We build arc-welding cells for makers of steel furniture, frames and vehicle parts. We need a floor-mounted six-axis welding robot arm that we can bolt into a cell, plug into our own control cabinet and hand over with the torch, wire feeder and spool already on it.

It works in fume, dust and spatter, often on two shifts. If the power fails it must stay where it is and keep count of its axes. Welding voltage must never reach its frame. A torch that hits a clamp must stop the arm. If the controller fails, each of the three main axes must be caught at the end of its travel without harm to the castings. Our fitters must be able to change a wrist or a cable on site.

It is a mid-priced product: we compare offers, but downtime costs us more than the arm. The maker is a machine-building shop. It cuts no precision gears, and this volume doesn't pay for hard moulds or dies.

| Target or limit | Value |
|---|---|
| Volume | 400 a year |
| Payload | 6 kg, centred up to 80 mm ahead of the tool face and 60 mm off its axis |
| Reach, upright axis to wrist centre | at least 1,300 mm |
| Turn about the upright axis | at least ±150° |
| Speed | three main axes 115°/s, wrist axes 300°/s |
| Repeatability | ±0.1 mm |
| Mass with feeder and full spool | at most 250 kg |
| Axis counts kept while their supply is serviced | 10 min |
| Cell bed | four M16 on a 300 mm square |
| Tool face | ISO 9409-1-40-4-M6 |
| Wire | 15 kg spool, Ø270 × 100, bore 52 |
| Torch | 350 A, air-cooled, Euro central connector, cable Ø22 |
| Motor supply | 220 V, from the cabinet |

---

## What the reach asks of the shoulder

I set the shoulder 190 mm ahead of the upright axis, the lower arm at 550 and the forearm at 680, raised 155 above the elbow. Reach is 190 + 550 + √(680² + 155²) = 1,437 mm.

The worst load is the arm stretched level. With estimated masses for lower arm, elbow, feeder, forearm, wrist and payload, J2 holds (27 × 0.25 + 22 × 0.6 + 10 × 0.69 + 9 × 1.05 + 3 × 1.25 + 6 × 1.42) × 9.81 ≈ 480 N m. Cables bring that near 500. This sum decides where the welding gear may sit.

## Where the feeder, spool and torch cable go

| Choice | Taken | Rejected, and why |
|---|---|---|
| Feeder | over the elbow | on the turret: the torch cable would have to cross J2 and J3 |
| Spool | beside the turret | on the elbow: 17 × 0.69 × 9.81 = 115 N m more, about 595 in all, above J2's 540 |
| Torch cable | outside a solid wrist | through a hollow wrist: a Ø22 cable needs the size 25 reducer (bore 24, Ø110) where size 14 (Ø70) does |
| Lower arm | ductile iron | aluminium: bends about 2.4 times as far at the same section |
| J1 harness | loops round a pedestal | through the reducer: its Ø28 bore ends at the input gear and is too narrow for two Ø18 trunks |

## Six drives, all on bought reducers

The main axes get cycloidal reducers, whose own bearings carry the joints. The wrist axes get strain-wave units with crossed-roller bearings. Every servomotor has a brake and a multi-turn absolute encoder.

| Axis | Motor, ratio | Static need, N m | Rated / peak, N m | Motor speed |
|---|---|---|---|---|
| J1 | 1.5 kW, 153 | none; inertia only | 412 / 1,029 | 3,315 rpm at 130°/s |
| J2 | 1.5 kW, 141 | 480 to 500 | 540 / 1,080 | 3,055 at 130°/s |
| J3 | 750 W, 141 | about 150 | 167 / 412 | 3,055 at 130°/s |
| J4 | 200 W, 1.6 × 50 | 12 | 38 / 98 | 4,400 at 330°/s |
| J5 | 100 W, 80 | 12 | 15 / 29 | 4,800 at 360°/s |
| J6 | 100 W, 50 | 3.5 | 7 / 23 | 5,000 at 600°/s |

J2's rating comes from its motor: 4.8 × 141 × 0.8 = 541 N m. The 750 W motor would give 271 and fail. J3 carries (22 × 0.05 + 10 × 0.14 + 9 × 0.5 + 3 × 0.7 + 6 × 0.87) × 9.81 ≈ 140 N m in the same pose, and about 10 more with the forearm tipped down. J5's need is 6 × 9.81 × √(0.176² + 0.06²) = 10.9 N m, plus 1.3 for the wrist itself.

Six M14 hold each of the J1 and J2 carriers. At 80 kN each and a friction of 0.15 on a mean radius of 48 mm they carry 3,450 N m, so the diamond pins only clock the joint.

## Links that are stiff rather than strong

The lower arm is a closed box about 130 wide and 81 deep at its waist. At 500 N m its bending stress stays under 5 MPa, so casting and stiffness set the walls. It stands on one side of the shoulder and elbow, which leaves its carrier screws and conduit open to the fitter.

The forearm tube's thinnest wall is about 6.6 mm. Both wrist motors lie across the fork, behind the wrist. Belts under the two side covers drive J5's reducer directly, and J6's through a cross shaft and mitre gears.

## Catching an axis that runs away

J1 to J3 meet polyurethane buffers 1° beyond their ranges. J2's stop pin meets one at each end: on a steel block behind, and on the turret's cast horn in front.

- J1's stop post is 12 mm of mild steel. I estimate that it bends at 21 to 29 kN, before the turret's lug is harmed, and the block is then renewed.
- J2's pin should sink about 13 mm into a 25 mm buffer at 25 kN. On a bare horn, with only the pin's 2.5 mm sleeve between, the same blow would reach at least 25 × 13 / 2.5 = 130 kN, so the horn's head has a milled seat that holds such a buffer square to the pin's path. That costs 25 / 113 rad = 13° of forward travel and leaves 110° from upright. At 25 kN I estimate 100 MPa of bending and thrust and 75 MPa of twist in the horn's root, which is 50 × 37 mm: together √(100² + 3 × 75²) = 164 MPa, where ductile iron yields at about 250. But a stretched arm at 130°/s brings 41 × 2.27² / 2 = 106 J, and drive and weight add (1,080 + 480) × 13 / 113 = 179 J, where the buffer takes about 25 × 13 / 2 = 163 J. The motor's rotor brings more still, so the blow will pass 25 kN. Longer buffers soften it, but drive and weight alone press with 1,560 / 0.113 = 13.8 kN, and a springy buffer doubles that to 27.6 kN. So J2 needs longer buffers, and a horn and rear stop sized for the force that remains.
- J3's buffers take 412 / 0.091 = 4.5 kN from the drive, and 8.5 × 2.27² / 2 = 22 J from the moving forearm besides.

These blows are still to be tested.

## Keeping welding voltage off the frame

A phenolic insulator 26 mm thick stands between tool flange and collision sensor. Its least gap is 2.4 mm, from the sunk heads of its own screws to the sensor. The sensor's break contact is in the cabinet's stop circuit. The feeder case stands on acetal bars, with 9 mm of air to the nearer rail and 6 mm of acetal over the rail screws, and the wire guide on the spool bracket is acetal too.

## Pieces and how they are made

At 400 a year, sand patterns and laser-cut blanks pay, and hard dies don't. Cast walls have mostly 1 to 1.5° of draft. Machined faces generally carry 3 mm of stock.

| Pieces | Material | Process |
|---|---|---|
| Base | grey iron | sand cast, milled |
| Turret, lower arm | ductile iron | sand cast, milled |
| Elbow housing, forearm tube, fork, wrist body, covers | A356 | sand cast, machined |
| Panel, lid, spool bracket, feeder deck and rails | S235 | laser cut, bent where needed |
| Feeder chassis, hood and door | DC01 | laser cut or punched, folded where needed |
| Harness shelf | stainless 304 | laser cut, bent |
| Shafts, trunnion, tool flange | C45 | turned |
| J4 hub, pulleys, bearing cap, torch holder | 6061-T6 | turned or milled |
| Stop blocks; buffers | S235; polyurethane | milled; cut from strip |
| Insulator; bars and wire guide | phenolic laminate; acetal | turned; sawn |
| Spool guard | polycarbonate | vacuum formed |

Reducers, motors, belts, mitre gears, bearings, seals, wire drive, spool hub, sensor and torch are bought.

## Leads that survive the turning

The two trunks roll in loops round the pedestal with a bend radius of (189 − 33) / 2 = 78 mm. Each bend stops 15° short of its clips. A shelf carries the upper runs and pens the slack below.

From the turret a Ø40 conduit takes nine leads and an air tube past J2 and along the arm to a swivel at the elbow. The wrist leads twist on the J4 axis inside a guard tube, and a clip keeps that twist out of the plugs.

A lithium cell keeps the encoders' counts and is changed from outside. A 0.47 F capacitor on the cell's board bridges the gap: at 0.3 mA it loses 0.3 × 10⁻³ × 600 / 0.47 = 0.38 V in 10 minutes.

## Building and mending it

Turret, elbow and wrist are built on the bench. The turret goes onto the base and is bolted from below; then follow arm, elbow, forearm tube and wrist. Torch, feeder and spool come last.

A service loop in the forearm tube lets the wrist be drawn off with its plugs in the open. Marks on each pair of links show the zero pose.

## Check against the brief

| Target | Verdict |
|---|---|
| 400 a year | processes chosen for it; cost still to be worked out before release |
| 6 kg at the given offset | met by static torque on J4 to J6; J2, with about 8 % in hand, and J3, with about 10 %, aren't shown until the parts are weighed |
| Reach 1,300 mm | met: 1,437 |
| Turn ±150° | met: ±170° |
| 115°/s and 300°/s | met: 130 on each main axis; 330, 360 and 600 at the wrist |
| Repeatability ±0.1 mm | to be tested |
| Mass 250 kg | met: about 210 by estimate |
| Counts kept 10 min | to be tested |
| Holding without power, crash stop, insulation, repair on site | provided for; to be tested |
| End stops | missed on J2 until its buffers are longer, and horn and rear stop are sized to match; J1 and J3 open |
| Fume, dust, spatter, two shifts | not shown: lid, tail cover and fork covers need gaskets, which aren't in the model yet, and the life of reducers and cables is to be worked out |
| Bed, tool face, spool, torch, supply | met: made to the given sizes and ratings |

These weak spots stay open:

- J2 and J3 have little holding torque to spare. If the weights come out higher, J2 needs a larger motor and J3 a larger reducer.
- J6 runs at its motor's 5,000 rpm limit. The controller must cap it lower; 300°/s takes only 2,500.
- The stops don't cover mixed poses. The controller must keep the feeder deck off the J1 motor, and the torch off arm and base. If it fails, nothing does: I have to ask the buyer for a separate position limit in the cabinet.
- J3's buffers are small and heavily loaded, and have to be resized for the whole blow.
- The feeding of the elbow and wrist body castings has to be proved on the first pours.

design.py (build123d, millimetres) builds the pieces and their assembly, and ends with product, the parts list, where each made piece names the folder of its shop programs. Its other words: bodies: what moves as one, the first standing still; joins: how the copies of a body hold; joints: a tree, each at 0 in the pose drawn; couples: gears, screws, belts and cables; cables: drawn only; order: each copy with the way it comes from, and how far; show: about six seconds of the product at work; stands: false if it is held, hung or bolted down; mounted: what a wall, door or bench holds; part_of: the larger machine; yearly: how many are made in a year; spec: the ratings, loads, sizes and flows of such a product; drives: what moves each axis; tools: tool points with their payload; unit: two parts of one bought reducer or screw. Part 1 of 6:

FILE: design.py
"""Six-axis arc-welding robot, 6 kg payload, with wire feeder, spool, collision sensor and torch."""

import math
from functools import cache
from typing import NamedTuple

from build123d import *


# ---------------------------------------------------------------- axes and pose
SHOULDER_X, SHOULDER_Z = 190, 410  # J2 from J1 and the floor
ARM = 550  # J2 to J3
ELBOW_RISE = 155  # J3 to the J4 axis
FOREARM = 680  # J3 to the wrist centre, along J4
LEAN = 40  # the lower arm leans back; the forearm is level
WRIST_TILT = 10  # J6 points this far ahead of plumb
J1_SWING, J2_BACK, J2_FORWARD, J3_UP, J3_DOWN = 170, 85, 110, 150, 85  # ranges from the upright pose
STOP_GAP = 1  # degrees from the end of a range to its buffer

# ---------------------------------------------------------------- shop standards
DRAFT, LEAST_DRAFT = 1.5, 1.05
STOCK = 3  # on machined faces of castings
FIT = 0.03  # comes off a pilot or shaft
RUN = 0.06  # between faces that run on each other
LEAD_IN = 0.5
SEAL_LEAD_IN = (2.5, 30)  # length and angle, where an O-ring enters a bore
PITCH = {3: 0.5, 4: 0.7, 5: 0.8, 6: 1, 8: 1.25, 10: 1.5, 12: 1.75, 14: 2, 16: 2}
CLEAR = {3: 3.4, 4: 4.5, 5: 5.5, 6: 6.6, 8: 9, 10: 11, 12: 13.5, 14: 15, 16: 18}
HEAD = {3: 5.5, 4: 7, 5: 8.5, 6: 10, 8: 13, 10: 16, 12: 18, 14: 21, 16: 24}  # ISO 4762
SEAT = {3: 6.5, 4: 8, 5: 10, 6: 11, 8: 15, 10: 18, 12: 20, 14: 23, 16: 28}  # counterbores
FINE = 1.5  # pitch of glands and panel fittings
POINT = 1 / math.tan(math.radians(59))  # a drill's point over its radius


def sin(degrees):
    return math.sin(math.radians(degrees))


def cos(degrees):
    return math.cos(math.radians(degrees))


def tan(degrees):
    return math.tan(math.radians(degrees))


# ---------------------------------------------------------------- faces, patterns and outlines
# A face is named by the way it looks ("-Y") and its level; places on it are (y, z), (x, z) or (x, y).
WAY = {sign + axis: Vector(*(float(sign + "1") * (axis == a) for a in "XYZ")) for axis in "XYZ" for sign in "+-"}
CENTRE = (0, 0)


def spot(out, level, place):
    u, v = place[:2]
    return Vector({"X": (level, u, v), "Y": (u, level, v), "Z": (u, v, level)}[out[1]])


def plane(out, level=0):
    return {"X": Plane.YZ.offset(level), "Y": Plane.XZ.offset(-level), "Z": Plane.XY.offset(level)}[out[1]]


def standing(out, level, place=CENTRE, x=None):
    """The place of a piece whose own z looks the way of that face."""
    return Plane(spot(out, level, place), x_dir=WAY[x or ("+Y" if out[1] == "X" else "+X")], z_dir=WAY[out]).location


def at_angles(diameter, angles, centre=CENTRE):
    return [(centre[0] + diameter / 2 * cos(a), centre[1] + diameter / 2 * sin(a)) for a in angles]


def circle_of(count, diameter, centre=CENTRE):
    return at_angles(diameter, [(k + 0.5) * 360 / count for k in range(count)], centre)


def polar(angle, along, across=0):
    """A place along the ray at that angle, and anticlockwise across it."""
    return (along * cos(angle) - across * sin(angle), along * sin(angle) + across * cos(angle))


def grid(us, vs, centre=CENTRE):
    return [(centre[0] + u, centre[1] + v) for u in us for v in vs]


def both(size):
    return (-size, size)


def oblong(u0, u1, v0, v1, radius=0):
    return [(u0, v0, radius), (u1, v0, radius), (u1, v1, radius), (u0, v1, radius)]


def closed(arcs, on):
    """The face inside a chain of arcs (start, middle, end), joined by straight lines."""
    edges = []
    for (start, middle, end), following in zip(arcs, arcs[1:] + arcs[:1]):
        if (end - start).length > 1e-6:
            edges.append(Edge.make_three_point_arc(start, middle, end))
        if (following[0] - end).length > 1e-6:
            edges.append(Edge.make_line(end, following[0]))
    face = Face(Wire(edges))
    return on * (face if face.normal_at().Z > 0 else Face(Wire([e.reversed() for e in edges[::-1]])))


def outline(corners, on=Plane.XY):
    """A polygon through corners (u, v) or (u, v, radius)."""
    points, arcs = [Vector(*c[:2]) for c in corners], []
    for k, corner in enumerate(corners):
        here, radius = points[k], corner[2] if len(corner) > 2 else 0
        back, ahead = (points[k - 1] - here).normalized(), (points[(k + 1) % len(points)] - here).normalized()
        half = back.get_angle(ahead) / 2
        leg, bulge = radius * cos(half) / sin(half), radius / sin(half) - radius
        arcs.append((here + back * leg, here + (back + ahead).normalized() * bulge if radius else here, here + ahead * leg))
    return closed(arcs, on)


def wrapped(circles, on=Plane.XY):
    """The face inside a band laid anticlockwise round circles (u, v, radius); a negative radius is a hollow."""
    normals = []
    for a, b in zip(circles, circles[1:] + circles[:1]):
        span = math.dist(a[:2], b[:2])
        normals.append(math.degrees(math.atan2(b[1] - a[1], b[0] - a[0]) - math.acos((a[2] - b[2]) / span)))
    arcs = []
    for k, (u, v, radius) in enumerate(circles):
        sweep = (normals[k] - normals[k - 1]) % 360 - 360 * (radius < 0)
        arcs.append(tuple(Vector(u + radius * cos(normals[k - 1] + sweep * t), v + radius * sin(normals[k - 1] + sweep * t)) for t in (0, 0.5, 1)))
    return closed(arcs, on)


def disc(diameter, place=CENTRE, on=Plane.XY):
    return on * Face(Wire.make_circle(diameter / 2, Plane((*place, 0))))


def folded(path, thickness, radius, on=Plane.XY):
    """The section of a bent sheet that lies to the left of path; radius is the inside one."""
    points = [Vector(*p) for p in path]
    ways = [(b - a).normalized() for a, b in zip(points, points[1:])]
    right, left = [], []
    for here, a, b in zip(points, ways[:1] + ways, ways + ways[-1:]):
        turn = a.cross(b).Z
        across = here + Vector(-a.Y - b.Y, a.X + b.X) * (thickness / (1 + a.dot(b)))
        bent = abs(turn) > 1e-6
        right.append((here.X, here.Y, bent * (radius + thickness * (turn > 0))))
        left.append((across.X, across.Y, bent * (radius + thickness * (turn < 0))))
    return outline(right + left[::-1], on)


def stepped(start, steps, hollow=False, chamfer=LEAD_IN):
    """One side (radius, z) of a round piece from steps (diameter, to z), with its sharp edges chamfered."""
    points, sign = [], -1 if hollow else 1
    for k, (diameter, end) in enumerate(steps):
        r = diameter / 2
        for z, inward, other in ((start, 1, k - 1), (end, -1, k + 1)):
            rise = sign * (r - steps[other][0] / 2) if 0 <= other < len(steps) else math.inf
            edge = [(r - sign * chamfer, z), (r, z + inward * chamfer)][::inward]
            points += edge if rise > 1.5 * chamfer > 0 else [(r, z)]
        start = end
    return points


class Round(NamedTuple):
    """A turned shape about z: steps (diameter, to z) outside and inside, from z = start."""

    outside: list
    inside: list = ()
    start: float = 0
    chamfer: float = LEAD_IN

    @property
    def rim(self):
        return stepped(self.start, self.outside, chamfer=self.chamfer)

    @property
    def hole(self):
        return stepped(self.start, self.inside, True, self.chamfer) if self.inside else [(0, self.start), (0, self.outside[-1][1])]


def turn(shape, at=Location(), mode=Mode.ADD):
    """Revolves a Round, or a section of (radius, z) corners, about the z of at."""
    corners = shape.rim + shape.hole[::-1] if isinstance(shape, Round) else shape
    revolve(at * outline(corners, Plane.XZ), Axis(Plane(at).origin, Plane(at).z_dir), mode=mode)


def pull(face, out, height, taper=0, mode=Mode.ADD):
    """Extrudes a face the way out, with taper degrees of draft."""
    with BuildPart(mode=Mode.PRIVATE) as prism:
        extrude(face, height, dir=WAY[out])
        if taper:
            walls = prism.faces().filter_by(lambda f: abs(f.normal_at().dot(WAY[out])) < 0.5)
            draft(walls, Plane(face.center(), z_dir=WAY[out]), taper)
    add(prism.part, mode=mode)


def blend(builder, radius):
    """Rounds the edges where the last feature meets what was there."""
    fillet(builder.edges(Select.NEW), radius)


def block(x0, x1, y0, y1, z0, z1, mode=Mode.ADD):
    with Locations((x0, y0, z0)):
        Box(x1 - x0, y1 - y0, z1 - z0, align=Align.MIN, mode=mode)


def rod(diameter, out, level, length, place=CENTRE, mode=Mode.ADD):
    pull(disc(diameter, place, plane(out, level)), out, length, mode=mode)


# ---------------------------------------------------------------- machined features
class Holes(NamedTuple):
    """Like holes from the face that a screw's head or the mating piece bears on; seat (diameter, height) is sunk above it."""

    out: str
    level: float
    places: list
    d: float
    depth: float
    pitch: float = 0
    blind: bool = False
    seat: tuple = ()

    @property
    def drill(self):
        return round(self.d - self.pitch + 0.01, 1)

    @property
    def drilled(self):
        return self.depth + 3 * self.pitch * self.blind

    def tools(self):
        rim = [(self.seat[0] / 2, self.seat[1]), (self.seat[0] / 2, 0)] if self.seat else []
        rim += [(self.d / 2, 0), (self.d / 2, -self.depth)]
        if self.pitch and self.blind:
            rim += [(self.drill / 2, -self.depth), (self.drill / 2, -self.drilled)]
        tip = -self.drilled - self.drill / 2 * POINT * self.blind
        tool = Solid.revolve(outline([(0, rim[0][1]), *rim, (0, tip)], Plane.XZ), 360, Axis.Z)
        return [standing(self.out, self.level, place) * tool for place in self.places]


class Bore(NamedTuple):
    """A stepped bore: steps (diameter, depth) under its face, each with a lead-in."""

    out: str
    level: float
    place: tuple
    steps: list
    sealed: bool = False  # an O-ring enters the last step

    def lead_in(self, k):
        return SEAL_LEAD_IN if self.sealed and k == len(self.steps) - 1 else (LEAD_IN, 45)

    def tools(self):
        rim, top = [], 0
        for k, (diameter, depth) in enumerate(self.steps):
            length, angle = self.lead_in(k)
            rim += [(diameter / 2 + length * tan(angle), -top), (diameter / 2, -top - length), (diameter / 2, -depth)]
            top = depth
        return [standing(self.out, self.level, self.place) * Solid.revolve(outline([(0, 0), *rim, (0, -top)], Plane.XZ), 360, Axis.Z)]


class Flat(NamedTuple):
    """A face milled down to level: all that stands up to height over shape (a face in the XY plane) goes."""

    out: str
    level: float
    shape: Face
    height: float

    def tools(self):
        return [Solid.extrude(plane(self.out, self.level) * self.shape, WAY[self.out] * self.height)]


def tapped(out, level, places, m, depth, blind=True, seat=(), pitch=None):
    return Holes(out, level, places, m, depth, pitch or PITCH[m], blind, seat)


def clearance(out, level, places, m, depth, sunk=0, seat=None):
    return Holes(out, level, places, CLEAR[m], depth, seat=(seat or SEAT[m], sunk) if sunk else ())


def machine(*features, at=Location()):
    for feature in features:
        add([at * tool for tool in feature.tools()], mode=Mode.SUBTRACT)


def plain(out, level, places, diameter, depth):
    return Holes(out, level, places, diameter, depth)


def dimple(out, level, place, depth=2):
    """A zero mark: at an axis's zero, the marks of its two links stand in line."""
    return Holes(out, level, [place], 3, depth, blind=True)


def slot(place, length, width):
    ends = (length - width) / 2
    return wrapped([(place[0] - ends, place[1], width / 2), (place[0] + ends, place[1], width / 2)])


def notches(out, level, places, width, height):
    """Seats for screw heads at a rim, each open toward the angle that follows its place."""
    return [Flat(out, level, wrapped([(u, v, width / 2), (u + width * cos(a), v + width * sin(a), width / 2)]), height) for u, v, a in places]


def centred(length, width, radius=0, place=CENTRE):
    return outline(oblong(place[0] - length / 2, place[0] + length / 2, place[1] - width / 2, place[1] + width / 2, radius))


# ---------------------------------------------------------------- catalogue units
class Servo(NamedTuple):
    """AC servomotor with brake and absolute encoder: flange face at z = 0, shaft toward -z, sockets toward +x."""

    frame: float
    pilot: float
    spigot: float
    circle: float
    m: int
    flange: float
    body: float
    brake: float
    length: float
    shaft: float
    shoulder: float
    reach: float
    key: float
    end_m: int
    socket: float

    @property
    def fixings(self):
        return clearance("+Z", self.flange, circle_of(4, self.circle), self.m, self.flange)

    @property
    def shaft_end(self):
        return tapped("-Z", -self.reach, [CENTRE], self.end_m, 3 * self.end_m)

    @property
    def power(self):
        return Vector(self.frame / 2 + self.socket, 0, 0.72 * self.body)

    @property
    def signal(self):
        return Vector(self.frame / 2 + self.socket, 0, (self.brake + self.length) / 2)


SERVO_130 = Servo(130, 110, 5, 145, 8, 14, 88, 123, 190, 22, 8, 55, 6, 6, 22)  # J1, J2
SERVO_80 = Servo(80, 70, 3, 90, 6, 10, 85, 120, 150, 19, 5, 35, 6, 5, 12)  # J3
SERVO_60 = Servo(60, 50, 3, 70, 5, 8, 65, 98, 125, 14, 8, 30, 5, 5, 9)  # J4
SERVO_40 = Servo(40, 30, 2.5, 46, 4, 5, 50, 72, 92, 8, 9, 25, 3, 3, 6)  # J5, J6; this frame is sold with a key of 3 on its shaft of 8


class Cycloid(NamedTuple):
    """Two-stage cycloidal reducer: output face at z = 0, motor toward +z."""

    flange: float
    pilot: float
    circle: float
    m: int
    front: float
    seat: float
    end: float
    length: float
    carrier: float
    row: float
    step: float
    bolt: int
    pinion: float
    motor_face: float
    motor: Servo
    ratio: int
    cranks: int
    dowel: float
    dowel_place: tuple

    @property
    def dowel_angle(self):
        return math.degrees(math.atan2(self.dowel_place[1], self.dowel_place[0]))

    @property
    def dowel_hole(self):
        return Holes("-Z", 0, [self.dowel_place], self.dowel + FIT, CARRIER_DOWEL_IN + 1, blind=True)

    @property
    def fixings(self):
        return clearance("-Z", self.front, circle_of(16, self.circle), self.m, self.seat - self.front)

    @property
    def output(self):
        return tapped("-Z", 0, grid(both(self.row), (-self.step, 0, self.step)), self.bolt, 1.8 * self.bolt)

    @property
    def gear_screw(self):
        return clearance("-Z", self.length - 12, [CENTRE], self.motor.end_m, self.motor_face - self.motor.reach - self.length + 12)


RV_40 = Cycloid(190, 160, 175, 8, 18, 42, 60, 74, 132, 42, 29, 14, 16, 132, SERVO_130, 153, 2, 10, (-12, 48))  # J1
RV_80 = Cycloid(189, 160, 174, 8, 18, 42, 60, 74, 132, 42, 29, 14, 18, 132, SERVO_130, 141, 3, 10, (-12, 48))  # J2, of the compact series
RV_20 = Cycloid(145, 124, 135, 6, 16, 36, 52, 65, 100, 32, 22, 10, 14, 110, SERVO_80, 141, 2, 8, (0, 34))  # J3
RV_PILOT = 4  # the carrier sinks this far into its link
CARRIER_DOWEL_LENGTH, CARRIER_DOWEL_IN = 40, 14  # the pilot centres each carrier on its link, and a diamond pin clocks it
DIAMOND_LAND, DIAMOND_FLANK = 0.2, 30  # a land's width over the pin's diameter, and the angle of the flanks
DIAMOND_OVER, DIAMOND_UNDER = 0.02, 0.01  # its shank is ground to p6, and its head to g6
COLLAR_RIM, COLLAR_T, COLLAR_SEAT_D, COLLAR_PLAY = 1.5, 2, 15, 0.2  # its collar stops it in the link, and the carrier shuts that in


def carrier_pin_hole(out, face, place, size, wall):
    """The reamed hole through a link's wall, with the collar's seat in the face that the carrier stands on."""
    sunk = COLLAR_T + COLLAR_PLAY
    return Holes(out, face - sunk, [place], size.dowel, wall - sunk, seat=(COLLAR_SEAT_D, sunk))


class Wave(NamedTuple):
    """Strain-wave reducer with crossed-roller bearing: output face at z = 0, input toward +z."""

    output: float
    nose: float
    flange: float
    back: float
    nose_z: float
    front: float
    rear: float
    cup: float
    end: float
    shoulder: float
    circle: float
    count: int
    m: int
    output_places: list
    output_m: int
    ratio: int
    bore: float = 0
    bearings: tuple = ()  # levels of the two that carry a solid input shaft

    @property
    def fixings(self):
        return clearance("-Z", self.front, circle_of(self.count, self.circle), self.m, self.rear - self.front)

    @property
    def output_holes(self):
        return tapped("-Z", 0, self.output_places, self.output_m, 2.4 * self.output_m)


WAVE_25 = Wave(72, 86, 110, 90, 8, 22, 32, 48, 52, 60, 100, 12, 4, circle_of(8, 58), 5, 50, bore=24)  # J4
WAVE_17 = Wave(52, 62, 79, 54, 8.5, 16, 24, 24, 30, 30, 70, 8, 4, circle_of(6, 30), 5, 80, bearings=(13.5, 25))  # J5, with the short cup
WAVE_14 = Wave(48, 56, 70, 52, 6, 10, 18, 34, 38, 57, 63, 12, 3, at_angles(40, (76, 104, 166, 194, 256, 284)), 4, 50, bearings=(35, 51))  # J6
WAVE_SHAFT, WAVE_SHAFT_LENGTH = 8, 12


class Pulley(NamedTuple):
    """HTD pulley: hub at z = 0, then the flange, then the teeth."""

    pitch: int
    teeth: int
    bore: float
    key: float
    hub: float
    hub_length: float
    length: float

    @property
    def outside(self):
        return round(self.pitch * self.teeth / math.pi - {3: 0.76, 5: 1.14}[self.pitch], 2)

    @property
    def flange(self):
        return round(self.outside + 5)

    @property
    def teeth_from(self):
        return self.hub_length + 1.5

    @property
    def shape(self):
        return Round([(self.hub, self.hub_length), (self.flange, self.teeth_from), (self.outside, self.length)], [(self.bore, self.length)], chamfer=0.3)

    @property
    def groove(self):
        """Width of a groove, and the radius at which its round floor is centred."""
        width, depth = {3: (2, 1.3), 5: (3.2, 2.2)}[self.pitch]
        return width, self.outside / 2 - depth + width / 2


PULLEY_20 = Pulley(5, 20, SERVO_60.shaft, SERVO_60.key, 22, 4.5, 23)
PULLEY_32 = Pulley(5, 32, 30, 5, 34, 12.5, 31)
PULLEY_24 = Pulley(3, 24, WAVE_SHAFT, SERVO_40.key, 15, 5, 17)
PULLEY_24_SHORT = Pulley(3, 24, WAVE_SHAFT, SERVO_40.key, 13, 1, 13)


def key_top(shaft, key):
    return shaft / 2 + 0.4 * key


def keyway_top(shaft, key):
    return key_top(shaft, key) + 0.2


# ================================================================ base
FOOT, FOOT_T, FOOT_PAD, FOOT_RELIEF = 348, 20, 112, 8
DRUM_D, DRUM_TOP, DRUM_WALL, DRUM_BLEND = 342, 238, 9, 5
BOX_BACK, BOX_STEP, BOX_NECK, BOX_TOP = -253, -182, -162, 206
BOX_WIDE, BOX_NARROW, BOX_WALL = 120, 106, 10  # half widths
PANEL_X = -215  # the panel sits back in the box
WINDOW, WINDOW_CORNER = (-88, 88, 48, 176), 15
J1_FACE = 198  # top of the pedestal
PEDESTAL_D, PEDESTAL_ROOM, PEDESTAL_TOP_T = 160, 132, 24
DRUM_FLOOR, LOOP_RADIUS, TRUNK_D, CLIP_EAR = FOOT_T + 2, 122, 18, 18  # the harness loops round the pedestal
LOOP_SKEW, BIGHT_ANGLE, LOOP_RESERVE = -6, 43, 15  # the two bights lie to either side of the skew, and stop the reserve short of their clips
CLIP_ANGLE = BIGHT_ANGLE + J1_SWING / 2 + LOOP_RESERVE
CLIP_ANGLES = [LOOP_SKEW + angle for angle in both(CLIP_ANGLE)]
CLIP_PLACES = at_angles(2 * (LOOP_RADIUS + CLIP_EAR), CLIP_ANGLES)  # on the base's floor, and under the turret
SHELF_ANGLE, SHELF_HALF = 180 + LOOP_SKEW, 180 - BIGHT_ANGLE - J1_SWING / 2  # the shelf fills the sector that no bight enters
SHELF_POSTS = [(radius, angle) for radius in (97, 146) for angle in both(SHELF_HALF - 2)]
HOSE_D, HOSE_Z = 6, 110  # J1's spent grease runs to the panel
STOP_X = (-222, -173)
STOP_LEVEL = BOX_TOP + 1
STOP_PLACES, STOP_BOSS = grid([sum(STOP_X) / 2], both(35)), 53
STOP_KEY = (16, 10, 45)  # takes the blow off the block's screws
PANEL_PLACES = grid(both(97), (44, 112, 180))

ANCHOR_HOLES = clearance("+Z", FOOT_T, grid(both(150), both(150)), 16, FOOT_T)
BASE_EDGE = Flat("-Z", FOOT_T + 1, centred(15, 104, 7.4, (FOOT / 2 + 6.5, 118)), FOOT_T + 6)  # locating edge
BASE_SOLE = Flat("-Z", 0, outline(oblong(-180, 180, -180, 180)), STOCK + 1)
BASE_RIM = Flat("+Z", DRUM_TOP, disc(DRUM_D), STOCK + 1)
BASE_PEDESTAL = Flat("+Z", J1_FACE + RV_PILOT, disc(PEDESTAL_D + 20), STOCK + 1)
BASE_STOP_SEAT = Flat("+Z", STOP_LEVEL, outline(oblong(STOP_X[0] - 12, STOP_X[1] + 2, *both(STOP_BOSS + 16), 10)), STOCK + 1)
BASE_KEYSEAT = Flat("+Z", STOP_LEVEL - STOP_KEY[1] / 2, slot((sum(STOP_X) / 2, 0), STOP_KEY[2], STOP_KEY[0]), STOP_KEY[1] / 2)
BASE_PILOT = Bore("+Z", J1_FACE + RV_PILOT, CENTRE, [(RV_40.carrier, RV_PILOT)])
BASE_CARRIER_HOLES = clearance("-Z", J1_FACE - PEDESTAL_TOP_T, RV_40.output.places, RV_40.bolt, PEDESTAL_TOP_T, sunk=4)
BASE_DRAIN = tapped("-Z", J1_FACE - PEDESTAL_TOP_T - 2, [CENTRE], 8, PEDESTAL_TOP_T + 2, False)  # grease outlet
BASE_HOSE_HOLE = plain("-X", -PEDESTAL_D / 2, [(0, HOSE_Z)], HOSE_D + 4, 17)
BASE_STOP_HOLES = tapped("+Z", STOP_LEVEL, STOP_PLACES, 12, 21)
BASE_DOWEL_HOLE = carrier_pin_hole("+Z", J1_FACE, RV_40.dowel_place, RV_40, PEDESTAL_TOP_T + 2)
BASE_MARK = dimple("+Y", DRUM_D / 2 - 4, (0, DRUM_TOP - 6))  # J1
BASE_CLIP_HOLES = tapped("+Z", DRUM_FLOOR, CLIP_PLACES, 5, 7.5)
BASE_SHELF_HOLES = BASE_CLIP_HOLES._replace(places=[polar(SHELF_ANGLE + angle, radius) for radius, angle in SHELF_POSTS])
BASE_EARTH_HOLE = tapped("+Z", DRUM_FLOOR, [(-122, 0)], 5, 7.8)
BASE_PANEL_HOLES = tapped("-X", PANEL_X, PANEL_PLACES, 5, 10)


@cache
def base_skin():
    half, pad = FOOT / 2, FOOT / 2 - FOOT_PAD
    waist = [(half, -pad, 10), (half - 3, -pad + 14, 10), (half - 3, pad - 14, 10), (half, pad, 10), (half, half, 18)]
    foot = [(u * cos(a) - v * sin(a), u * sin(a) + v * cos(a), r) for a in (0, 90, 180, 270) for u, v, r in waist]
    box = [(BOX_BACK, BOX_WIDE, 5), (BOX_STEP, BOX_WIDE, 12), (BOX_NECK, BOX_NARROW, 12), (-110, BOX_NARROW, 0)]
    with BuildPart() as skin:
        pull(outline(foot, plane("+Z", FOOT_T)), "-Z", FOOT_T - FOOT_RELIEF, DRAFT)
        for u, v in grid(both(half - FOOT_PAD / 2), both(half - FOOT_PAD / 2)):
            size = FOOT_PAD / 2 - 0.5
            pull(outline(oblong(u - size, u + size, v - size, v + size, 18), plane("+Z", FOOT_RELIEF)), "-Z", FOOT_RELIEF + STOCK, DRAFT)
        top = DRUM_TOP + STOCK
        turn([(0, FOOT_T), (DRUM_D / 2 - 0.5, FOOT_T), (DRUM_D / 2 - 4.5, top), (0, top)])  # the drum tapers for draft
        with BuildPart():  # the drum's blend runs out at the foot's edge
            r, high = DRUM_D / 2, 2 * DRUM_BLEND
            turn([(0, FOOT_T), (r + DRUM_BLEND, FOOT_T), (r - 0.5, FOOT_T + 0.5, DRUM_BLEND), (r - 1.5, FOOT_T + high), (0, FOOT_T + high)])
            pull(outline(foot, plane("+Z", FOOT_T)), "+Z", high, DRAFT, Mode.INTERSECT)
        with BuildPart() as hood:
            pull(outline(box + [(u, -v, r) for u, v, r in box[::-1]], plane("+Z", FOOT_T)), "+Z", BOX_TOP - FOOT_T, LEAST_DRAFT)
            fillet(hood.faces().sort_by(Axis.Z)[-1].edges().filter_by(lambda e: e.center().X < -112), 4)
        pull(outline(oblong(STOP_X[0] - 3, STOP_X[1], *both(STOP_BOSS), 6), plane("+Z", BOX_TOP)), "+Z", STOP_LEVEL - BOX_TOP + STOCK, 5)
    return skin.part


@cache
def base_cores():
    """The room for the cable loop with the connector box, and the hollow under the pedestal."""
    inside, seat, top = DRUM_D / 2 - DRUM_WALL, J1_FACE + RV_PILOT + STOCK, DRUM_TOP + STOCK
    hood = BOX_WIDE - BOX_WALL
    with BuildPart() as loop:
        turn([(0, seat), (PEDESTAL_D / 2 - 4, seat), (PEDESTAL_D / 2, DRUM_FLOOR, 10), (inside, DRUM_FLOOR, 10), (inside - 4, top), (inside - 6, top + 30), (0, top + 30)])
        pull(outline(oblong(*WINDOW, WINDOW_CORNER), plane("-X", -110)), "-X", -110 - PANEL_X + 1)
        pull(outline(oblong(-hood, hood, FOOT_T + BOX_WALL, BOX_TOP - BOX_WALL, 6), plane("-X", PANEL_X)), "-X", PANEL_X - BOX_BACK + 1)
    ceiling = BASE_CARRIER_HOLES.level - 2
    with BuildPart() as hollow:
        turn([(0, ceiling), (PEDESTAL_ROOM / 2 - 1, ceiling, 3), (PEDESTAL_ROOM / 2 + 3, FOOT_RELIEF), (PEDESTAL_ROOM / 2, -40), (0, -40)])
    return [loop.part, hollow.part]


def make_base():
    with BuildPart() as base:
        add(base_skin())
        add(base_cores(), mode=Mode.SUBTRACT)
        machine(BASE_SOLE, BASE_EDGE, BASE_RIM, BASE_PEDESTAL, BASE_STOP_SEAT, BASE_KEYSEAT, BASE_PILOT, BASE_DOWEL_HOLE, BASE_MARK)
        machine(ANCHOR_HOLES, BASE_CARRIER_HOLES, BASE_DRAIN, BASE_HOSE_HOLE, BASE_STOP_HOLES, BASE_CLIP_HOLES, BASE_SHELF_HOLES, BASE_EARTH_HOLE, BASE_PANEL_HOLES)
    return base.part


SHELF_RADII, SHELF_T, SHELF_LAND, SHELF_RAMP, SHELF_DROP = (90, 153), 2, 10, 18, 25
SHELF_POST, SHELF_STUD = (8, 150), 6  # across flats and long; its threaded end
SHELF_HOLES = clearance("+Z", SHELF_T, [polar(angle, radius) for radius, angle in SHELF_POSTS], 5, SHELF_T)


def make_harness_shelf():
    """Carries the trunks' moving runs over their fixed slack; the runs slide on and off over its two ramps."""
    inner, outer = SHELF_RADII
    arcs = [tuple(Vector(polar(way * angle, radius)) for angle in (-SHELF_HALF, 0, SHELF_HALF)) for radius, way in ((outer, 1), (inner, -1))]
    section = folded([(0, 0), (SHELF_LAND, 0), (SHELF_LAND + SHELF_RAMP * cos(SHELF_DROP), -SHELF_RAMP * sin(SHELF_DROP))], SHELF_T, 2 * SHELF_T, plane("+X", inner))
    ramp = Rot(0, 0, SHELF_HALF) * Solid.extrude(section, (outer - inner, 0, 0))
    with BuildPart() as shelf:
        pull(closed(arcs, Plane.XY), "+Z", SHELF_T)
        add([ramp, ramp.mirror(Plane.XZ)])
        machine(SHELF_HOLES)
    return shelf.part


# ================================================================ turret
TURRET_Z = J1_FACE + RV_40.seat
TURRET_D, TURRET_RIM = 342, 29
TURRET_RELIEF = TURRET_Z + 14  # the ceiling over the harness
PLINTH_TOP = J1_FACE + RV_40.motor_face
PLINTH_BACK, PLINTH_CORNER, PLINTH_HALF, PLINTH_FOOT = -189, -164, 75, 262
CABLE_BOX, CABLE_BOX_FLOOR = (-166, -78, -60, 60), TURRET_Z + TURRET_RIM + 6
CABLE_HOLE = ((-129, 26), 46)  # the harness comes up from the base here
SHOULDER = (SHOULDER_X, SHOULDER_Z)
J2_FACE = -88  # the J2 and J3 carriers' faces
CHEEK_FACE, CHEEK_BACK, CHEEK_D = J2_FACE + RV_80.seat, 4, 200
J2_MOTOR_FACE = J2_FACE + RV_80.motor_face
HORN = [(150, 258), (208, 258), (241, 304, 12), (268, 307, 10), (294, 314, 6), (297, 330, 3), (269, 341, 3), (252, 325, 8), (230, 316, 20), (202, 272, 10), (150, 272)]  # the front stop of J2
HORN_FACE = -80
LUG = (211, 12, 259)  # the J1 stop lug: tip, half width, top
CONDUIT_D = 40
TURRET_CONDUIT = (-131, 301)  # where the conduit leaves the cable box
TURRET_CLAMP = (-13, -121, 290)
CLAMP_SPAN, CLAMP_T, CLAMP_WIDTH, CLAMP_FOOT = 64, 2, 16, 38.5
ELBOW_FLANGE, ELBOW_SQUARE = 57, 48  # of the conduit elbows
SPOOL_PAD, SPOOL_PLACES = 282, grid((-25, 45), (100, 140))
LEDGE, RIB_X = (-130, -66, 256, 267, 2), (-68, 21)  # on the near rim, and from the plinth to the disc
J2_STOP_PLACES = [(79, 366), (94, 349)]
ABUTMENT_TOP, ABUTMENT_FACE = 338, -76  # the rear stop of J2 stands on it
ABUTMENT = [(55, 300, 4), (108, 300, 8), (108, ABUTMENT_TOP + STOCK, 4), (71, ABUTMENT_TOP + STOCK, 4), (65, PLINTH_TOP + STOCK), (55, PLINTH_TOP + STOCK, 4)]
LID_PLACES = [(-180, -30), (-180, 30), *grid((-148, -98), both(67))]

TURRET_SOLE = Flat("-Z", TURRET_Z, outline(oblong(-180, 222, -180, 180)), STOCK + 6)
TURRET_TOP = Flat("+Z", PLINTH_TOP, outline(oblong(PLINTH_BACK - 10, 67, -90, 90, 10)), STOCK + 4)
TURRET_CLAMP_SEAT = Flat("+Z", TURRET_CLAMP[2], outline(oblong(TURRET_CLAMP[0] - 25, TURRET_CLAMP[0] + 25, -178, -79, 10)), STOCK + 4)
TURRET_SPOOL_SEAT = Flat("+Z", SPOOL_PAD, outline(oblong(-58, 78, 79, 178, 10)), STOCK + 4)
TURRET_CHEEK = Flat("-Y", CHEEK_FACE, wrapped([(*SHOULDER, 98), (SHOULDER_X, SHOULDER_Z + 60, 75), (72, 415, 12), (70, ABUTMENT_TOP + 13, 10), (112, ABUTMENT_TOP - 9, -12)]), STOCK + 1)
TURRET_STOP_SEAT = Flat("-Y", CHEEK_FACE, outline(oblong(44, 130, ABUTMENT_TOP, ABUTMENT_TOP + 22, 10)), CHEEK_FACE - ABUTMENT_FACE + 1)
TURRET_ELBOW_SEAT = Flat("-Y", -PLINTH_HALF, outline(oblong(-175, -92, 272, 342, 9)), STOCK)
TURRET_MOTOR_SEAT = Flat("+Y", J2_MOTOR_FACE, outline(oblong(SHOULDER_X - 80, SHOULDER_X + 80, SHOULDER_Z - 80, SHOULDER_Z + 80, 10)), STOCK + 1)
TURRET_J1_BORE = Bore("-Z", TURRET_Z, CENTRE, [(RV_40.pilot, 20)], sealed=True)
TURRET_J1_MOTOR_BORE = Bore("+Z", PLINTH_TOP, CENTRE, [(SERVO_130.pilot, 15)])
TURRET_J2_BORE = Bore("-Y", CHEEK_FACE, SHOULDER, [(RV_80.pilot, 20)], sealed=True)
TURRET_J2_MOTOR_BORE = Bore("+Y", J2_MOTOR_FACE, SHOULDER, [(SERVO_130.pilot, 15)])
TURRET_J1_HOLES = tapped("-Z", TURRET_Z, RV_40.fixings.places, RV_40.m, 18)
TURRET_J1_MOTOR_HOLES = tapped("+Z", PLINTH_TOP, SERVO_130.fixings.places, SERVO_130.m, 19)
TURRET_J2_HOLES = tapped("-Y", CHEEK_FACE, circle_of(16, RV_80.circle, SHOULDER), RV_80.m, 18)
TURRET_J2_MOTOR_HOLES = tapped("+Y", J2_MOTOR_FACE, circle_of(4, SERVO_130.circle, SHOULDER), SERVO_130.m, 19)
TURRET_LID_HOLES = tapped("+Z", PLINTH_TOP, LID_PLACES, 4, 9)
TURRET_CLAMP_HOLES = tapped("+Z", TURRET_CLAMP[2], grid([0], both(CLAMP_SPAN / 2), TURRET_CLAMP), 6, 12)
TURRET_SPOOL_HOLES = tapped("+Z", SPOOL_PAD, SPOOL_PLACES, 8, 15)
TURRET_STOP_HOLES = tapped("-Y", CHEEK_FACE, J2_STOP_PLACES, 8, 16)
TURRET_ELBOW_HOLES = tapped("-Y", -PLINTH_HALF, grid(both(ELBOW_SQUARE / 2), both(ELBOW_SQUARE / 2), TURRET_CONDUIT), 4, 8)
TURRET_CONDUIT_HOLE = Bore("-Y", -PLINTH_HALF, TURRET_CONDUIT, [(34, 17)])
TURRET_J1_GREASE = tapped("-Y", -PLINTH_HALF, [(30, 304)], 8, 24, False, (16, 3))
TURRET_J2_GREASE = tapped("+Z", SHOULDER_Z + 70, [(SHOULDER_X, 18)], 8, 14, False)
TURRET_EARTH_HOLE = tapped("+Z", CABLE_BOX_FLOOR, [(-112, -50)], 5, 11)
TURRET_CLIP_HOLES = tapped("-Z", TURRET_RELIEF + 1, CLIP_PLACES, 5, 9.5, seat=(16, 1))
TURRET_JUNCTION_HOLES = tapped("+Z", CABLE_BOX_FLOOR, [(-151, 5), (-93, 46)], 4, 13)
# Four M10 lifting eyes stand round the centre of mass, clear of the conduit: three in the disc, and one behind the cable box.
TURRET_EYE_HOLES = tapped("+Z", TURRET_Z + TURRET_RIM + 2, [(100, -105), (119, 84), (-88, 102)], 10, TURRET_RIM - 12, False)
TURRET_REAR_EYE_HOLE = tapped("+Z", PLINTH_TOP, [(-178, 0)], 10, 20)
TURRET_MARKS = [dimple("+Y", TURRET_D / 2, (0, TURRET_Z + 6)), dimple("+X", SHOULDER_X + CHEEK_D / 2, (CHEEK_FACE + 5, SHOULDER_Z))]  # J1 and J2


@cache
def turret_skin():
    bottom, rim, top = TURRET_Z - STOCK, TURRET_Z + TURRET_RIM, PLINTH_TOP + STOCK + 2
    web = [(*SHOULDER, CHEEK_D / 2 + 1), (78, 394, 10), (76, 262, 8), (190, 266, 8), (264, 331, 6)]
    half = PLINTH_HALF + 1.5
    plan = [(PLINTH_BACK - 1, 0), (PLINTH_BACK + 0.5, -46, 8), (PLINTH_CORNER, -half, 8), (110, -half), (110, half), (PLINTH_CORNER, half, 8), (PLINTH_BACK + 0.5, 46, 8)]
    with BuildPart() as skin:
        turn([(0, bottom - 5), (TURRET_D / 2, bottom - 5), (TURRET_D / 2, rim - 3), (TURRET_D / 2 - 7, rim + 4), (0, rim + 4)])
        edge, rise = TURRET_D / 2 + 1, 3.3  # the disc is drafted from the parting through its middle
        pull(outline([(-edge, bottom + 1), (0, bottom + 1 - rise), (edge, bottom + 1), (edge, rim), (0, rim + rise), (-edge, rim)], plane("+X", -edge)), "+X", 2 * edge,
             mode=Mode.INTERSECT)
        pull(outline(oblong(55, 74, PLINTH_FOOT, top - 1), plane("-Y")), "-Y", 2 - CHEEK_FACE, DRAFT)
        pull(outline(oblong(55, 74, PLINTH_FOOT, top - 1), plane("+Y")), "+Y", CHEEK_BACK, DRAFT)
        with BuildPart():  # plinth of the J1 motor, with the cable box behind it
            for out in ("-Y", "+Y"):
                pull(outline(oblong(PLINTH_BACK - 5, 66, PLINTH_FOOT - 2, top), plane(out)), out, half + 1, DRAFT)
            pull(outline(plan, plane("+Z", PLINTH_FOOT - 5)), "+Z", 90, mode=Mode.INTERSECT)
        with BuildPart() as cheek:
            for out, height in (("-Y", STOCK - CHEEK_FACE), ("+Y", CHEEK_BACK)):
                pull(wrapped(web, plane(out)), out, height, DRAFT)
            pull(plane("+Y") * centred(SERVO_130.frame + 10, SERVO_130.frame + 10, 20, SHOULDER), "+Y", J2_MOTOR_FACE + STOCK, DRAFT)
            blend(cheek, 6)
        pull(outline(HORN, plane("-Y")), "-Y", -HORN_FACE, LEAST_DRAFT)
        pull(outline(ABUTMENT, plane("-Y")), "-Y", -ABUTMENT_FACE, LEAST_DRAFT)
        for x in (98, 146):  # gussets behind the cheek
            reach = math.sqrt((TURRET_D / 2 - 10) ** 2 - x**2)
            loft([outline(oblong(x - 7, x + 7, 262, 345, 3), plane("+Y", 1)), outline(oblong(x - 4, x + 4, 264, 274, 3), plane("+Y", reach))], ruled=True)
        for out in ("-Y", "+Y"):
            pull(outline(oblong(150, LUG[0], bottom, LUG[2], 2), plane(out)), out, LUG[1], DRAFT)
        pull(outline(oblong(TURRET_CLAMP[0] - 15, TURRET_CLAMP[0] + 15, 255, TURRET_CLAMP[2] + STOCK + 2, 4), plane("-Y", -60)), "-Y", 104, DRAFT)
        pull(outline(oblong(*LEDGE), plane("-Y", -100)), "-Y", 57, DRAFT)
        for x in RIB_X:
            pull(outline(oblong(x - 7, x + 7, PLINTH_FOOT, 283, 3), plane("-Y", -60)), "-Y", 40, DRAFT)
        pull(outline(oblong(-43, 63, 255, SPOOL_PAD + STOCK + 2, 4), plane("+Y", 60)), "+Y", 96, DRAFT)
    return skin.part

@cache
def turret_cores():
    """Grease rooms of J1 and J2, the relief under the disc and the cable box."""
    under, top = TURRET_Z - 35, PLINTH_TOP + 30
    pilot, motor = RV_40.pilot / 2 - STOCK, SERVO_130.pilot / 2 - STOCK
    with BuildPart() as upright:
        turn([(0, under), (158, under), (158, TURRET_RELIEF, 6), (102, TURRET_RELIEF, 6), (102, TURRET_Z - 6), (pilot, TURRET_Z - 6), (pilot, TURRET_Z + 20 - STOCK),
              (62, TURRET_Z + 20 - STOCK), (62, PLINTH_TOP - 14, 4), (motor, PLINTH_TOP - 14), (motor, top), (0, top)])
        pull(wrapped([(CABLE_BOX[1] - 8, CABLE_BOX[2] + 8, 8), (CABLE_BOX[1] - 8, CABLE_BOX[3] - 8, 8), (CABLE_BOX[0] + 22, CABLE_BOX[3] - 8, 8), (CABLE_BOX[0] + 8, 36, 8),
                      (CABLE_BOX[0] + 8, -36, 8), (CABLE_BOX[0] + 22, CABLE_BOX[2] + 8, 8)], plane("+Z", CABLE_BOX_FLOOR)), "+Z", top - CABLE_BOX_FLOOR)
        rod(CABLE_HOLE[1], "+Z", TURRET_Z, CABLE_BOX_FLOOR - TURRET_Z + 1, CABLE_HOLE[0])
    with BuildPart() as level:
        turn([(0, -30), (pilot - 2, -30), (pilot, 0), (pilot, 20 - STOCK), (61, 20 - STOCK), (60, J2_MOTOR_FACE - CHEEK_FACE - 14, 4), (motor, J2_MOTOR_FACE - CHEEK_FACE - 14),
              (motor - 2, J2_MOTOR_FACE - CHEEK_FACE + 30), (0, J2_MOTOR_FACE - CHEEK_FACE + 30)], standing("+Y", CHEEK_FACE, SHOULDER))
    return [upright.part, level.part]


def make_turret():
    with BuildPart() as turret:
        add(turret_skin())
        add(turret_cores(), mode=Mode.SUBTRACT)
        machine(TURRET_SOLE, TURRET_TOP, TURRET_CLAMP_SEAT, TURRET_SPOOL_SEAT, TURRET_CHEEK, TURRET_STOP_SEAT, TURRET_ELBOW_SEAT, TURRET_MOTOR_SEAT, TURRET_HORN_SEAT)
        machine(TURRET_J1_BORE, TURRET_J1_MOTOR_BORE, TURRET_J2_BORE, TURRET_J2_MOTOR_BORE, TURRET_CONDUIT_HOLE)
        machine(TURRET_J1_HOLES, TURRET_J1_MOTOR_HOLES, TURRET_J2_HOLES, TURRET_J2_MOTOR_HOLES, TURRET_LID_HOLES, TURRET_CLAMP_HOLES)
        machine(TURRET_SPOOL_HOLES, TURRET_STOP_HOLES, TURRET_ELBOW_HOLES, TURRET_J1_GREASE, TURRET_J2_GREASE, TURRET_EARTH_HOLE, TURRET_JUNCTION_HOLES)
        machine(TURRET_CLIP_HOLES, TURRET_EYE_HOLES, TURRET_REAR_EYE_HOLE, *TURRET_MARKS)
    return turret.part


# ================================================================ lower arm: J2 at the origin, J3 along x
ARM_ROOT_D, ARM_TIP_D, ARM_WAIST = 194, 155, 130
ARM_OUTER, ARM_INNER, ARM_PARTING, ARM_WALL = -170, -89, -120, 8
ARM_BOSS = J2_FACE + RV_PILOT
ARM_FLOOR = -114  # of the two pockets
ARM_ROOT_PADS, ARM_TIP_PADS, ARM_PAD_D, ARM_PAD_RISE = grid([125], both(43)), grid([458], both(35)), 26, 3
ARM_CLAMPS, ARM_CLAMP_LEVELS = (64, 511), (ARM_FLOOR - 3, ARM_FLOOR)  # a pad lifts the conduit over the J2 screws' heads
ARM_PIN = 113  # its stop pin
PIN_D, PIN_SPIGOT, PIN_LENGTH, SLEEVE_D = 25, 25, 30, 30  # the stop pin of J2: solid steel, pressed in, in a soft sleeve
STRIKER_ANGLES, STRIKER_RADII, STRIKER_FACE, STRIKER_STOCK = (18, 32), (79, 103), -80, 2  # two lugs on the inner face meet the buffers of J3
ROOT_POCKET = [(0, 0, 68), (100, -10, 16), (100, 10, 16)]
TIP_POCKET = [(ARM, 0, 55), (486, 15, 17), (486, -15, 17)]
SCOOP, SCOOP_FLOOR, SCOOP_DEPTH = (144, 440, -44, 44), (162, 392, -28, 28), 14
SADDLE_ANGLE, SADDLE_D, SADDLE_FLOOR = 115, 94, -138  # the conduit leaves the root pocket here

ARM_ROOT_FACE = Flat("+Y", ARM_BOSS, wrapped([(0, 0, ARM_ROOT_D / 2), (ARM_PIN, 0, 28)]), STOCK + 1)
ARM_TIP_FACE = Flat("+Y", ARM_BOSS, disc(ARM_TIP_D, (ARM, 0)), STOCK + 1)
ARM_STRIKER_FACE = Flat("+Y", STRIKER_FACE, outline(oblong(ARM - 106, ARM - 60, *both(64), 10)), STRIKER_STOCK + 1)
ARM_ROOT_PILOT = Bore("+Y", ARM_BOSS, CENTRE, [(RV_80.carrier, RV_PILOT)])
ARM_TIP_PILOT = Bore("+Y", ARM_BOSS, (ARM, 0), [(RV_20.carrier, RV_PILOT)])
ARM_ROOT_HOLES = clearance("-Y", J2_FACE - 13.5, RV_80.output.places, RV_80.bolt, 13.5, sunk=13.5)
ARM_TIP_HOLES = clearance("-Y", J2_FACE - 14.5, [(ARM + v, u) for u, v in RV_20.output.places], RV_20.bolt, 14.5, sunk=12.5)
ARM_CLAMP_HOLES = [tapped("-Y", y, grid([x], both(CLAMP_SPAN / 2)), 6, 12) for x, y in zip(ARM_CLAMPS, ARM_CLAMP_LEVELS)]
ARM_GREASE = tapped("-Y", ARM_FLOOR, [CENTRE, (ARM, 0)], 8, J2_FACE - ARM_FLOOR, False)  # outlets of J2 and J3, on the carriers' bores
ARM_GREASE_MOUTHS = Holes("+Y", J2_FACE, ARM_GREASE.places, 15, 6, blind=True)
ARM_DOWEL_HOLES = [carrier_pin_hole("+Y", J2_FACE, place, size, J2_FACE - ARM_FLOOR)
                   for size, place in ((RV_80, (RV_80.dowel_place[0], -RV_80.dowel_place[1])), (RV_20, (ARM + RV_20.dowel_place[1], RV_20.dowel_place[0])))]
ARM_PIN_BORE = Bore("+Y", ARM_BOSS, (ARM_PIN, 0), [(PIN_D, PIN_SPIGOT + 1)])
ARM_MARKS = [dimple("-Z", -ARM_ROOT_D / 2, (0, ARM_INNER - 10), 2.5), dimple("+Z", ARM_TIP_D / 2, (ARM, ARM_INNER - 10), 2.5)]  # J2 and J3


def arm_plan(y):
    flank = ARM_WAIST / 2
    return wrapped([(0, 0, ARM_ROOT_D / 2), (175, -flank - 200, -200), (435, -flank - 300, -300), (ARM, 0, ARM_TIP_D / 2), (435, flank + 300, -300), (175, flank + 200, -200)],
                   plane("-Y", y))


def scoop(wall=0):
    """Rim and floor of the hollow in the arm's outer face."""
    return [outline(oblong(u0 - wall, u1 + wall, v0 - wall, v1 + wall, corner + wall), plane("-Y", y))
            for (u0, u1, v0, v1), corner, y in ((SCOOP, 24, ARM_OUTER - 1), (SCOOP_FLOOR, 12, ARM_OUTER + SCOOP_DEPTH + wall))]


@cache
def arm_skin():
    crown = [(-130, ARM_PARTING + 40), (-130, ARM_OUTER + 36), (60, ARM_OUTER, 500), (505, ARM_OUTER, 400), (ARM + 110, ARM_OUTER + 31), (ARM + 110, ARM_PARTING + 40)]
    with BuildPart() as skin:
        pull(arm_plan(ARM_PARTING), "-Y", ARM_PARTING - ARM_OUTER + 5, 2)
        pull(outline(crown, plane("+Z", -110)), "+Z", 220, mode=Mode.INTERSECT)
        flanks = skin.faces().filter_by(lambda f: abs(f.normal_at().Y) < 0.2)
        rim = [e for f in flanks for e in f.edges() if e.bounding_box().max.Y < ARM_PARTING - 1]
        fillet(rim, 15)
        with BuildPart() as inner:
            pull(arm_plan(ARM_PARTING), "+Y", ARM_INNER - ARM_PARTING, 2)
            fillet(inner.faces().sort_by(Axis.Y)[-1].edges(), 7)
        boss = ARM_BOSS + STOCK - ARM_INNER + 1
        pull(wrapped([(0, 0, ARM_ROOT_D / 2 - 12), (ARM_PIN, 0, 22)], plane("+Y", ARM_INNER - 1)), "+Y", boss, 10)
        blend(skin, 2)
        pull(disc(ARM_TIP_D - 24, (ARM, 0), plane("+Y", ARM_INNER - 1)), "+Y", boss, 10)
        blend(skin, 2)
        with BuildPart(mode=Mode.SUBTRACT) as hollow:
            loft(scoop(), ruled=True)
            fillet(hollow.faces().sort_by(Axis.Y)[-1].edges(), 8)
        blend(skin, 6)
        add(Rot(0, -SADDLE_ANGLE, 0) * Solid.extrude(disc(SADDLE_D, (SADDLE_FLOOR - SADDLE_D / 2, 0), plane("+X", 55)), (50, 0, 0)), mode=Mode.SUBTRACT)
        for side in both(1):
            corners = [polar(180 + side * STRIKER_ANGLES[i], STRIKER_RADII[k]) for i, k in ((0, 0), (0, 1), (1, 1), (1, 0))]
            pull(outline([(ARM + u, v, 2) for u, v in corners], plane("+Y", ARM_INNER - 1)), "+Y", STRIKER_FACE + STRIKER_STOCK - ARM_INNER + 1, 2)
        for place in ARM_ROOT_PADS + ARM_TIP_PADS:
            pull(disc(ARM_PAD_D, place, plane("-Y", ARM_OUTER + 5)), "-Y", ARM_PAD_RISE + 5, 12)
            blend(skin, 2)
    return skin.part


@cache
def arm_cores():
    """The pockets round both rings of bolts, and the way for the conduit between them."""
    half = ARM_WAIST / 2 - ARM_WALL - 2
    with BuildPart() as core:
        pull(outline(oblong(ARM_OUTER + ARM_WALL + 5, ARM_INNER - ARM_WALL, -half, half, 12), plane("+X", 84)), "+X", 410)
        loft(scoop(ARM_WALL), ruled=True, mode=Mode.SUBTRACT)
        pull(wrapped([(80, 0, 28), (ARM_PIN, 0, 25)], plane("-Y", ARM_INNER)), "-Y", ARM_INNER - ARM_BOSS + PIN_SPIGOT, 10, Mode.SUBTRACT)  # boss of the stop pin
        for pocket in (ROOT_POCKET, TIP_POCKET):
            pull(wrapped(pocket, plane("-Y", ARM_FLOOR)), "-Y", 85, LEAST_DRAFT)
        pull(plane("-Y", ARM_FLOOR) * centred(CLAMP_WIDTH + 2, 2 * CLAMP_FOOT + 3, 3, (ARM_CLAMPS[0], 0)), "-Y", ARM_FLOOR - ARM_CLAMP_LEVELS[0], 10, Mode.SUBTRACT)
    return [core.part]


def make_lower_arm():
    with BuildPart() as arm:
        add(arm_skin())
        add(arm_cores(), mode=Mode.SUBTRACT)
        machine(ARM_ROOT_FACE, ARM_TIP_FACE, ARM_STRIKER_FACE, ARM_ROOT_PILOT, ARM_TIP_PILOT, ARM_PIN_BORE)
        machine(ARM_ROOT_HOLES, ARM_TIP_HOLES, *ARM_CLAMP_HOLES, ARM_GREASE, ARM_GREASE_MOUTHS, *ARM_DOWEL_HOLES, *ARM_MARKS)
    return arm.part


# ================================================================ elbow housing: J3 at the origin, J4 along x
J4_AXIS = (0, ELBOW_RISE)
BARREL_D, BARREL_BACK, BARREL_FRONT, BARREL_WALL = 132, -83, 151, 10
J3_CHEEK, J3_CHEEK_D, J3_CHEEK_TOP, J3_CHEEK_WALL = -78, 174, 105, 25
J3_MOTOR_FACE = J2_FACE + RV_20.motor_face
J4_FACE = 150  # the J4 reducer's output
J4_CENTRES = 104.6  # for a 5M-340 belt
J4_MOTOR_AXIS = (J4_CENTRES, ELBOW_RISE)
BELT_FLOOR, BULKHEAD_FRONT, BELT_BOX_SIDE, BELT_BOX_HALF = -19, -6, 160, 64
ENTRY = [(-9, 172, 4), (4, 146, 4), (66, 146, 6), (66, 208, 4), (54, 220, 4), (2, 220, 4), (-9, 208, 4)]
ENTRY_FACE, ENTRY_CONDUIT = -100, (29, 182)
POST_LEVEL, POST_X, POST_Y = ELBOW_RISE + 60, (-37, 98), 36
POST_BOSS = (POST_Y, POST_LEVEL - 16, 8)  # in the belt room, round the far rear post's thread: y, z and radius
PORTS = [((71, 121), 30, 16), ((36, 123), 20, 8)]  # place, boss and thread of the service plug and the air inlet
PORT_FACE = -72
# J3's stop is a steel block, let into the cheek under two screws, with a buffer at each end that a lug of the arm meets square on
J3_STOP_PLACES, J3_STOP_SEAT, J3_STOP_T = [(38, 87), (71, 78)], -72.5, 15
J3_BUFFER, J3_BUFFER_RADIUS = (22, J3_CHEEK - J3_STOP_SEAT + J3_STOP_T, 12), sum(STRIKER_RADII) / 2
J3_BUFFER_ANGLES = (J3_DOWN + STOP_GAP - 90 + STRIKER_ANGLES[1], 270 - J3_UP - STOP_GAP - STRIKER_ANGLES[1])
J3_STOP_ENDS = [(*polar(angle, J3_BUFFER_RADIUS + reach, side * J3_BUFFER[2]), 2.6) for angle, side in zip(J3_BUFFER_ANGLES, (1, -1)) for reach in both(13 * side)]
J3_STOP = [*J3_STOP_ENDS[:2], (86, 88, 12), (52, 102, 30), *J3_STOP_ENDS[2:], (*polar(sum(J3_BUFFER_ANGLES) / 2, 85), 60)]
ZERO_PLATE = (24, 18, 1.5)
J4_ZERO_X, RATING_PLACE = 139, (-46, -74)
J4_ZERO_FACE, RATING_FACE, TAB_FACE = -67, -77, -79
TAIL_ANGLES = (90, 135, 190, 235, 275)
TAIL_PLACES = at_angles(BARREL_D - BARREL_WALL, TAIL_ANGLES, J4_AXIS) + [(40, ELBOW_RISE - 56), (66, ELBOW_RISE + 56),
        *grid([134], both(56), J4_AXIS)] + [(BELT_BOX_SIDE - 5, ELBOW_RISE)]
J4_PLATE_PLACES = grid(both(17), both(41), J4_MOTOR_AXIS)
MOTOR_LEAD_HOLE, WRIST_LEAD_HOLE = at_angles(84, (122, 166), J4_AXIS)  # outside the belt's loop
GUIDE_POSTS = [(-28, ELBOW_RISE - 31), (34, ELBOW_RISE - 37), (56, ELBOW_RISE + 38)]  # of the lead guide
GLAND_X, GLANDS = -69, [(53, 12), (76, 16), (101, 16), (124, 12)]  # y and thread


def belt_room(inset=0, boss=False):
    r, half, (y, z, radius) = BARREL_D / 2 - BARREL_WALL - inset, 51 - inset, POST_BOSS
    round_boss = [(y + radius + 11, ELBOW_RISE + half - 10, 10), (y, z, -radius - inset), (*at_angles(2 * r - 19.5, [69], J4_AXIS)[0], 10)]
    return wrapped([(*J4_AXIS, r), (60, ELBOW_RISE - half - 150, -150), (BELT_BOX_SIDE - 24, ELBOW_RISE - 37, 14 - inset), (BELT_BOX_SIDE - 24, ELBOW_RISE + 37, 14 - inset),
                    *(round_boss if boss else [(60, ELBOW_RISE + half + 150, -150)])])


ELBOW_BACK = Flat("-X", BARREL_BACK, outline(oblong(-75, 170, ELBOW_RISE - 72, ELBOW_RISE + 72)), 9)
ELBOW_FRONT = Flat("+X", BARREL_FRONT, disc(BARREL_D + 8, J4_AXIS), STOCK + 4)
ELBOW_BELT_FLOOR = Flat("-X", BELT_FLOOR, belt_room(0.5, boss=True), STOCK)
ELBOW_ENTRY = Flat("-Y", ENTRY_FACE, outline(oblong(-24, 72, 138, 228)), STOCK + 1)
ELBOW_MOTOR_SEAT = Flat("+Y", J3_MOTOR_FACE, outline(oblong(-56, 56, -56, 56, 10)), STOCK + 1)
ELBOW_J3_BORE = Bore("-Y", J3_CHEEK, CENTRE, [(RV_20.flange + 3, J2_FACE + RV_20.seat - J3_CHEEK), (RV_20.pilot, J2_FACE + RV_20.end + 2 - J3_CHEEK)], sealed=True)
ELBOW_J3_MOTOR_BORE = Bore("+Y", J3_MOTOR_FACE, CENTRE, [(SERVO_80.pilot, 13)])
J4_SEAL = (100, 120, 8)
BEARING_6810, BEARING_6806, BEARING_6800, BEARING_698 = (50, 65, 7), (30, 42, 7), (10, 19, 5), (8, 19, 6)
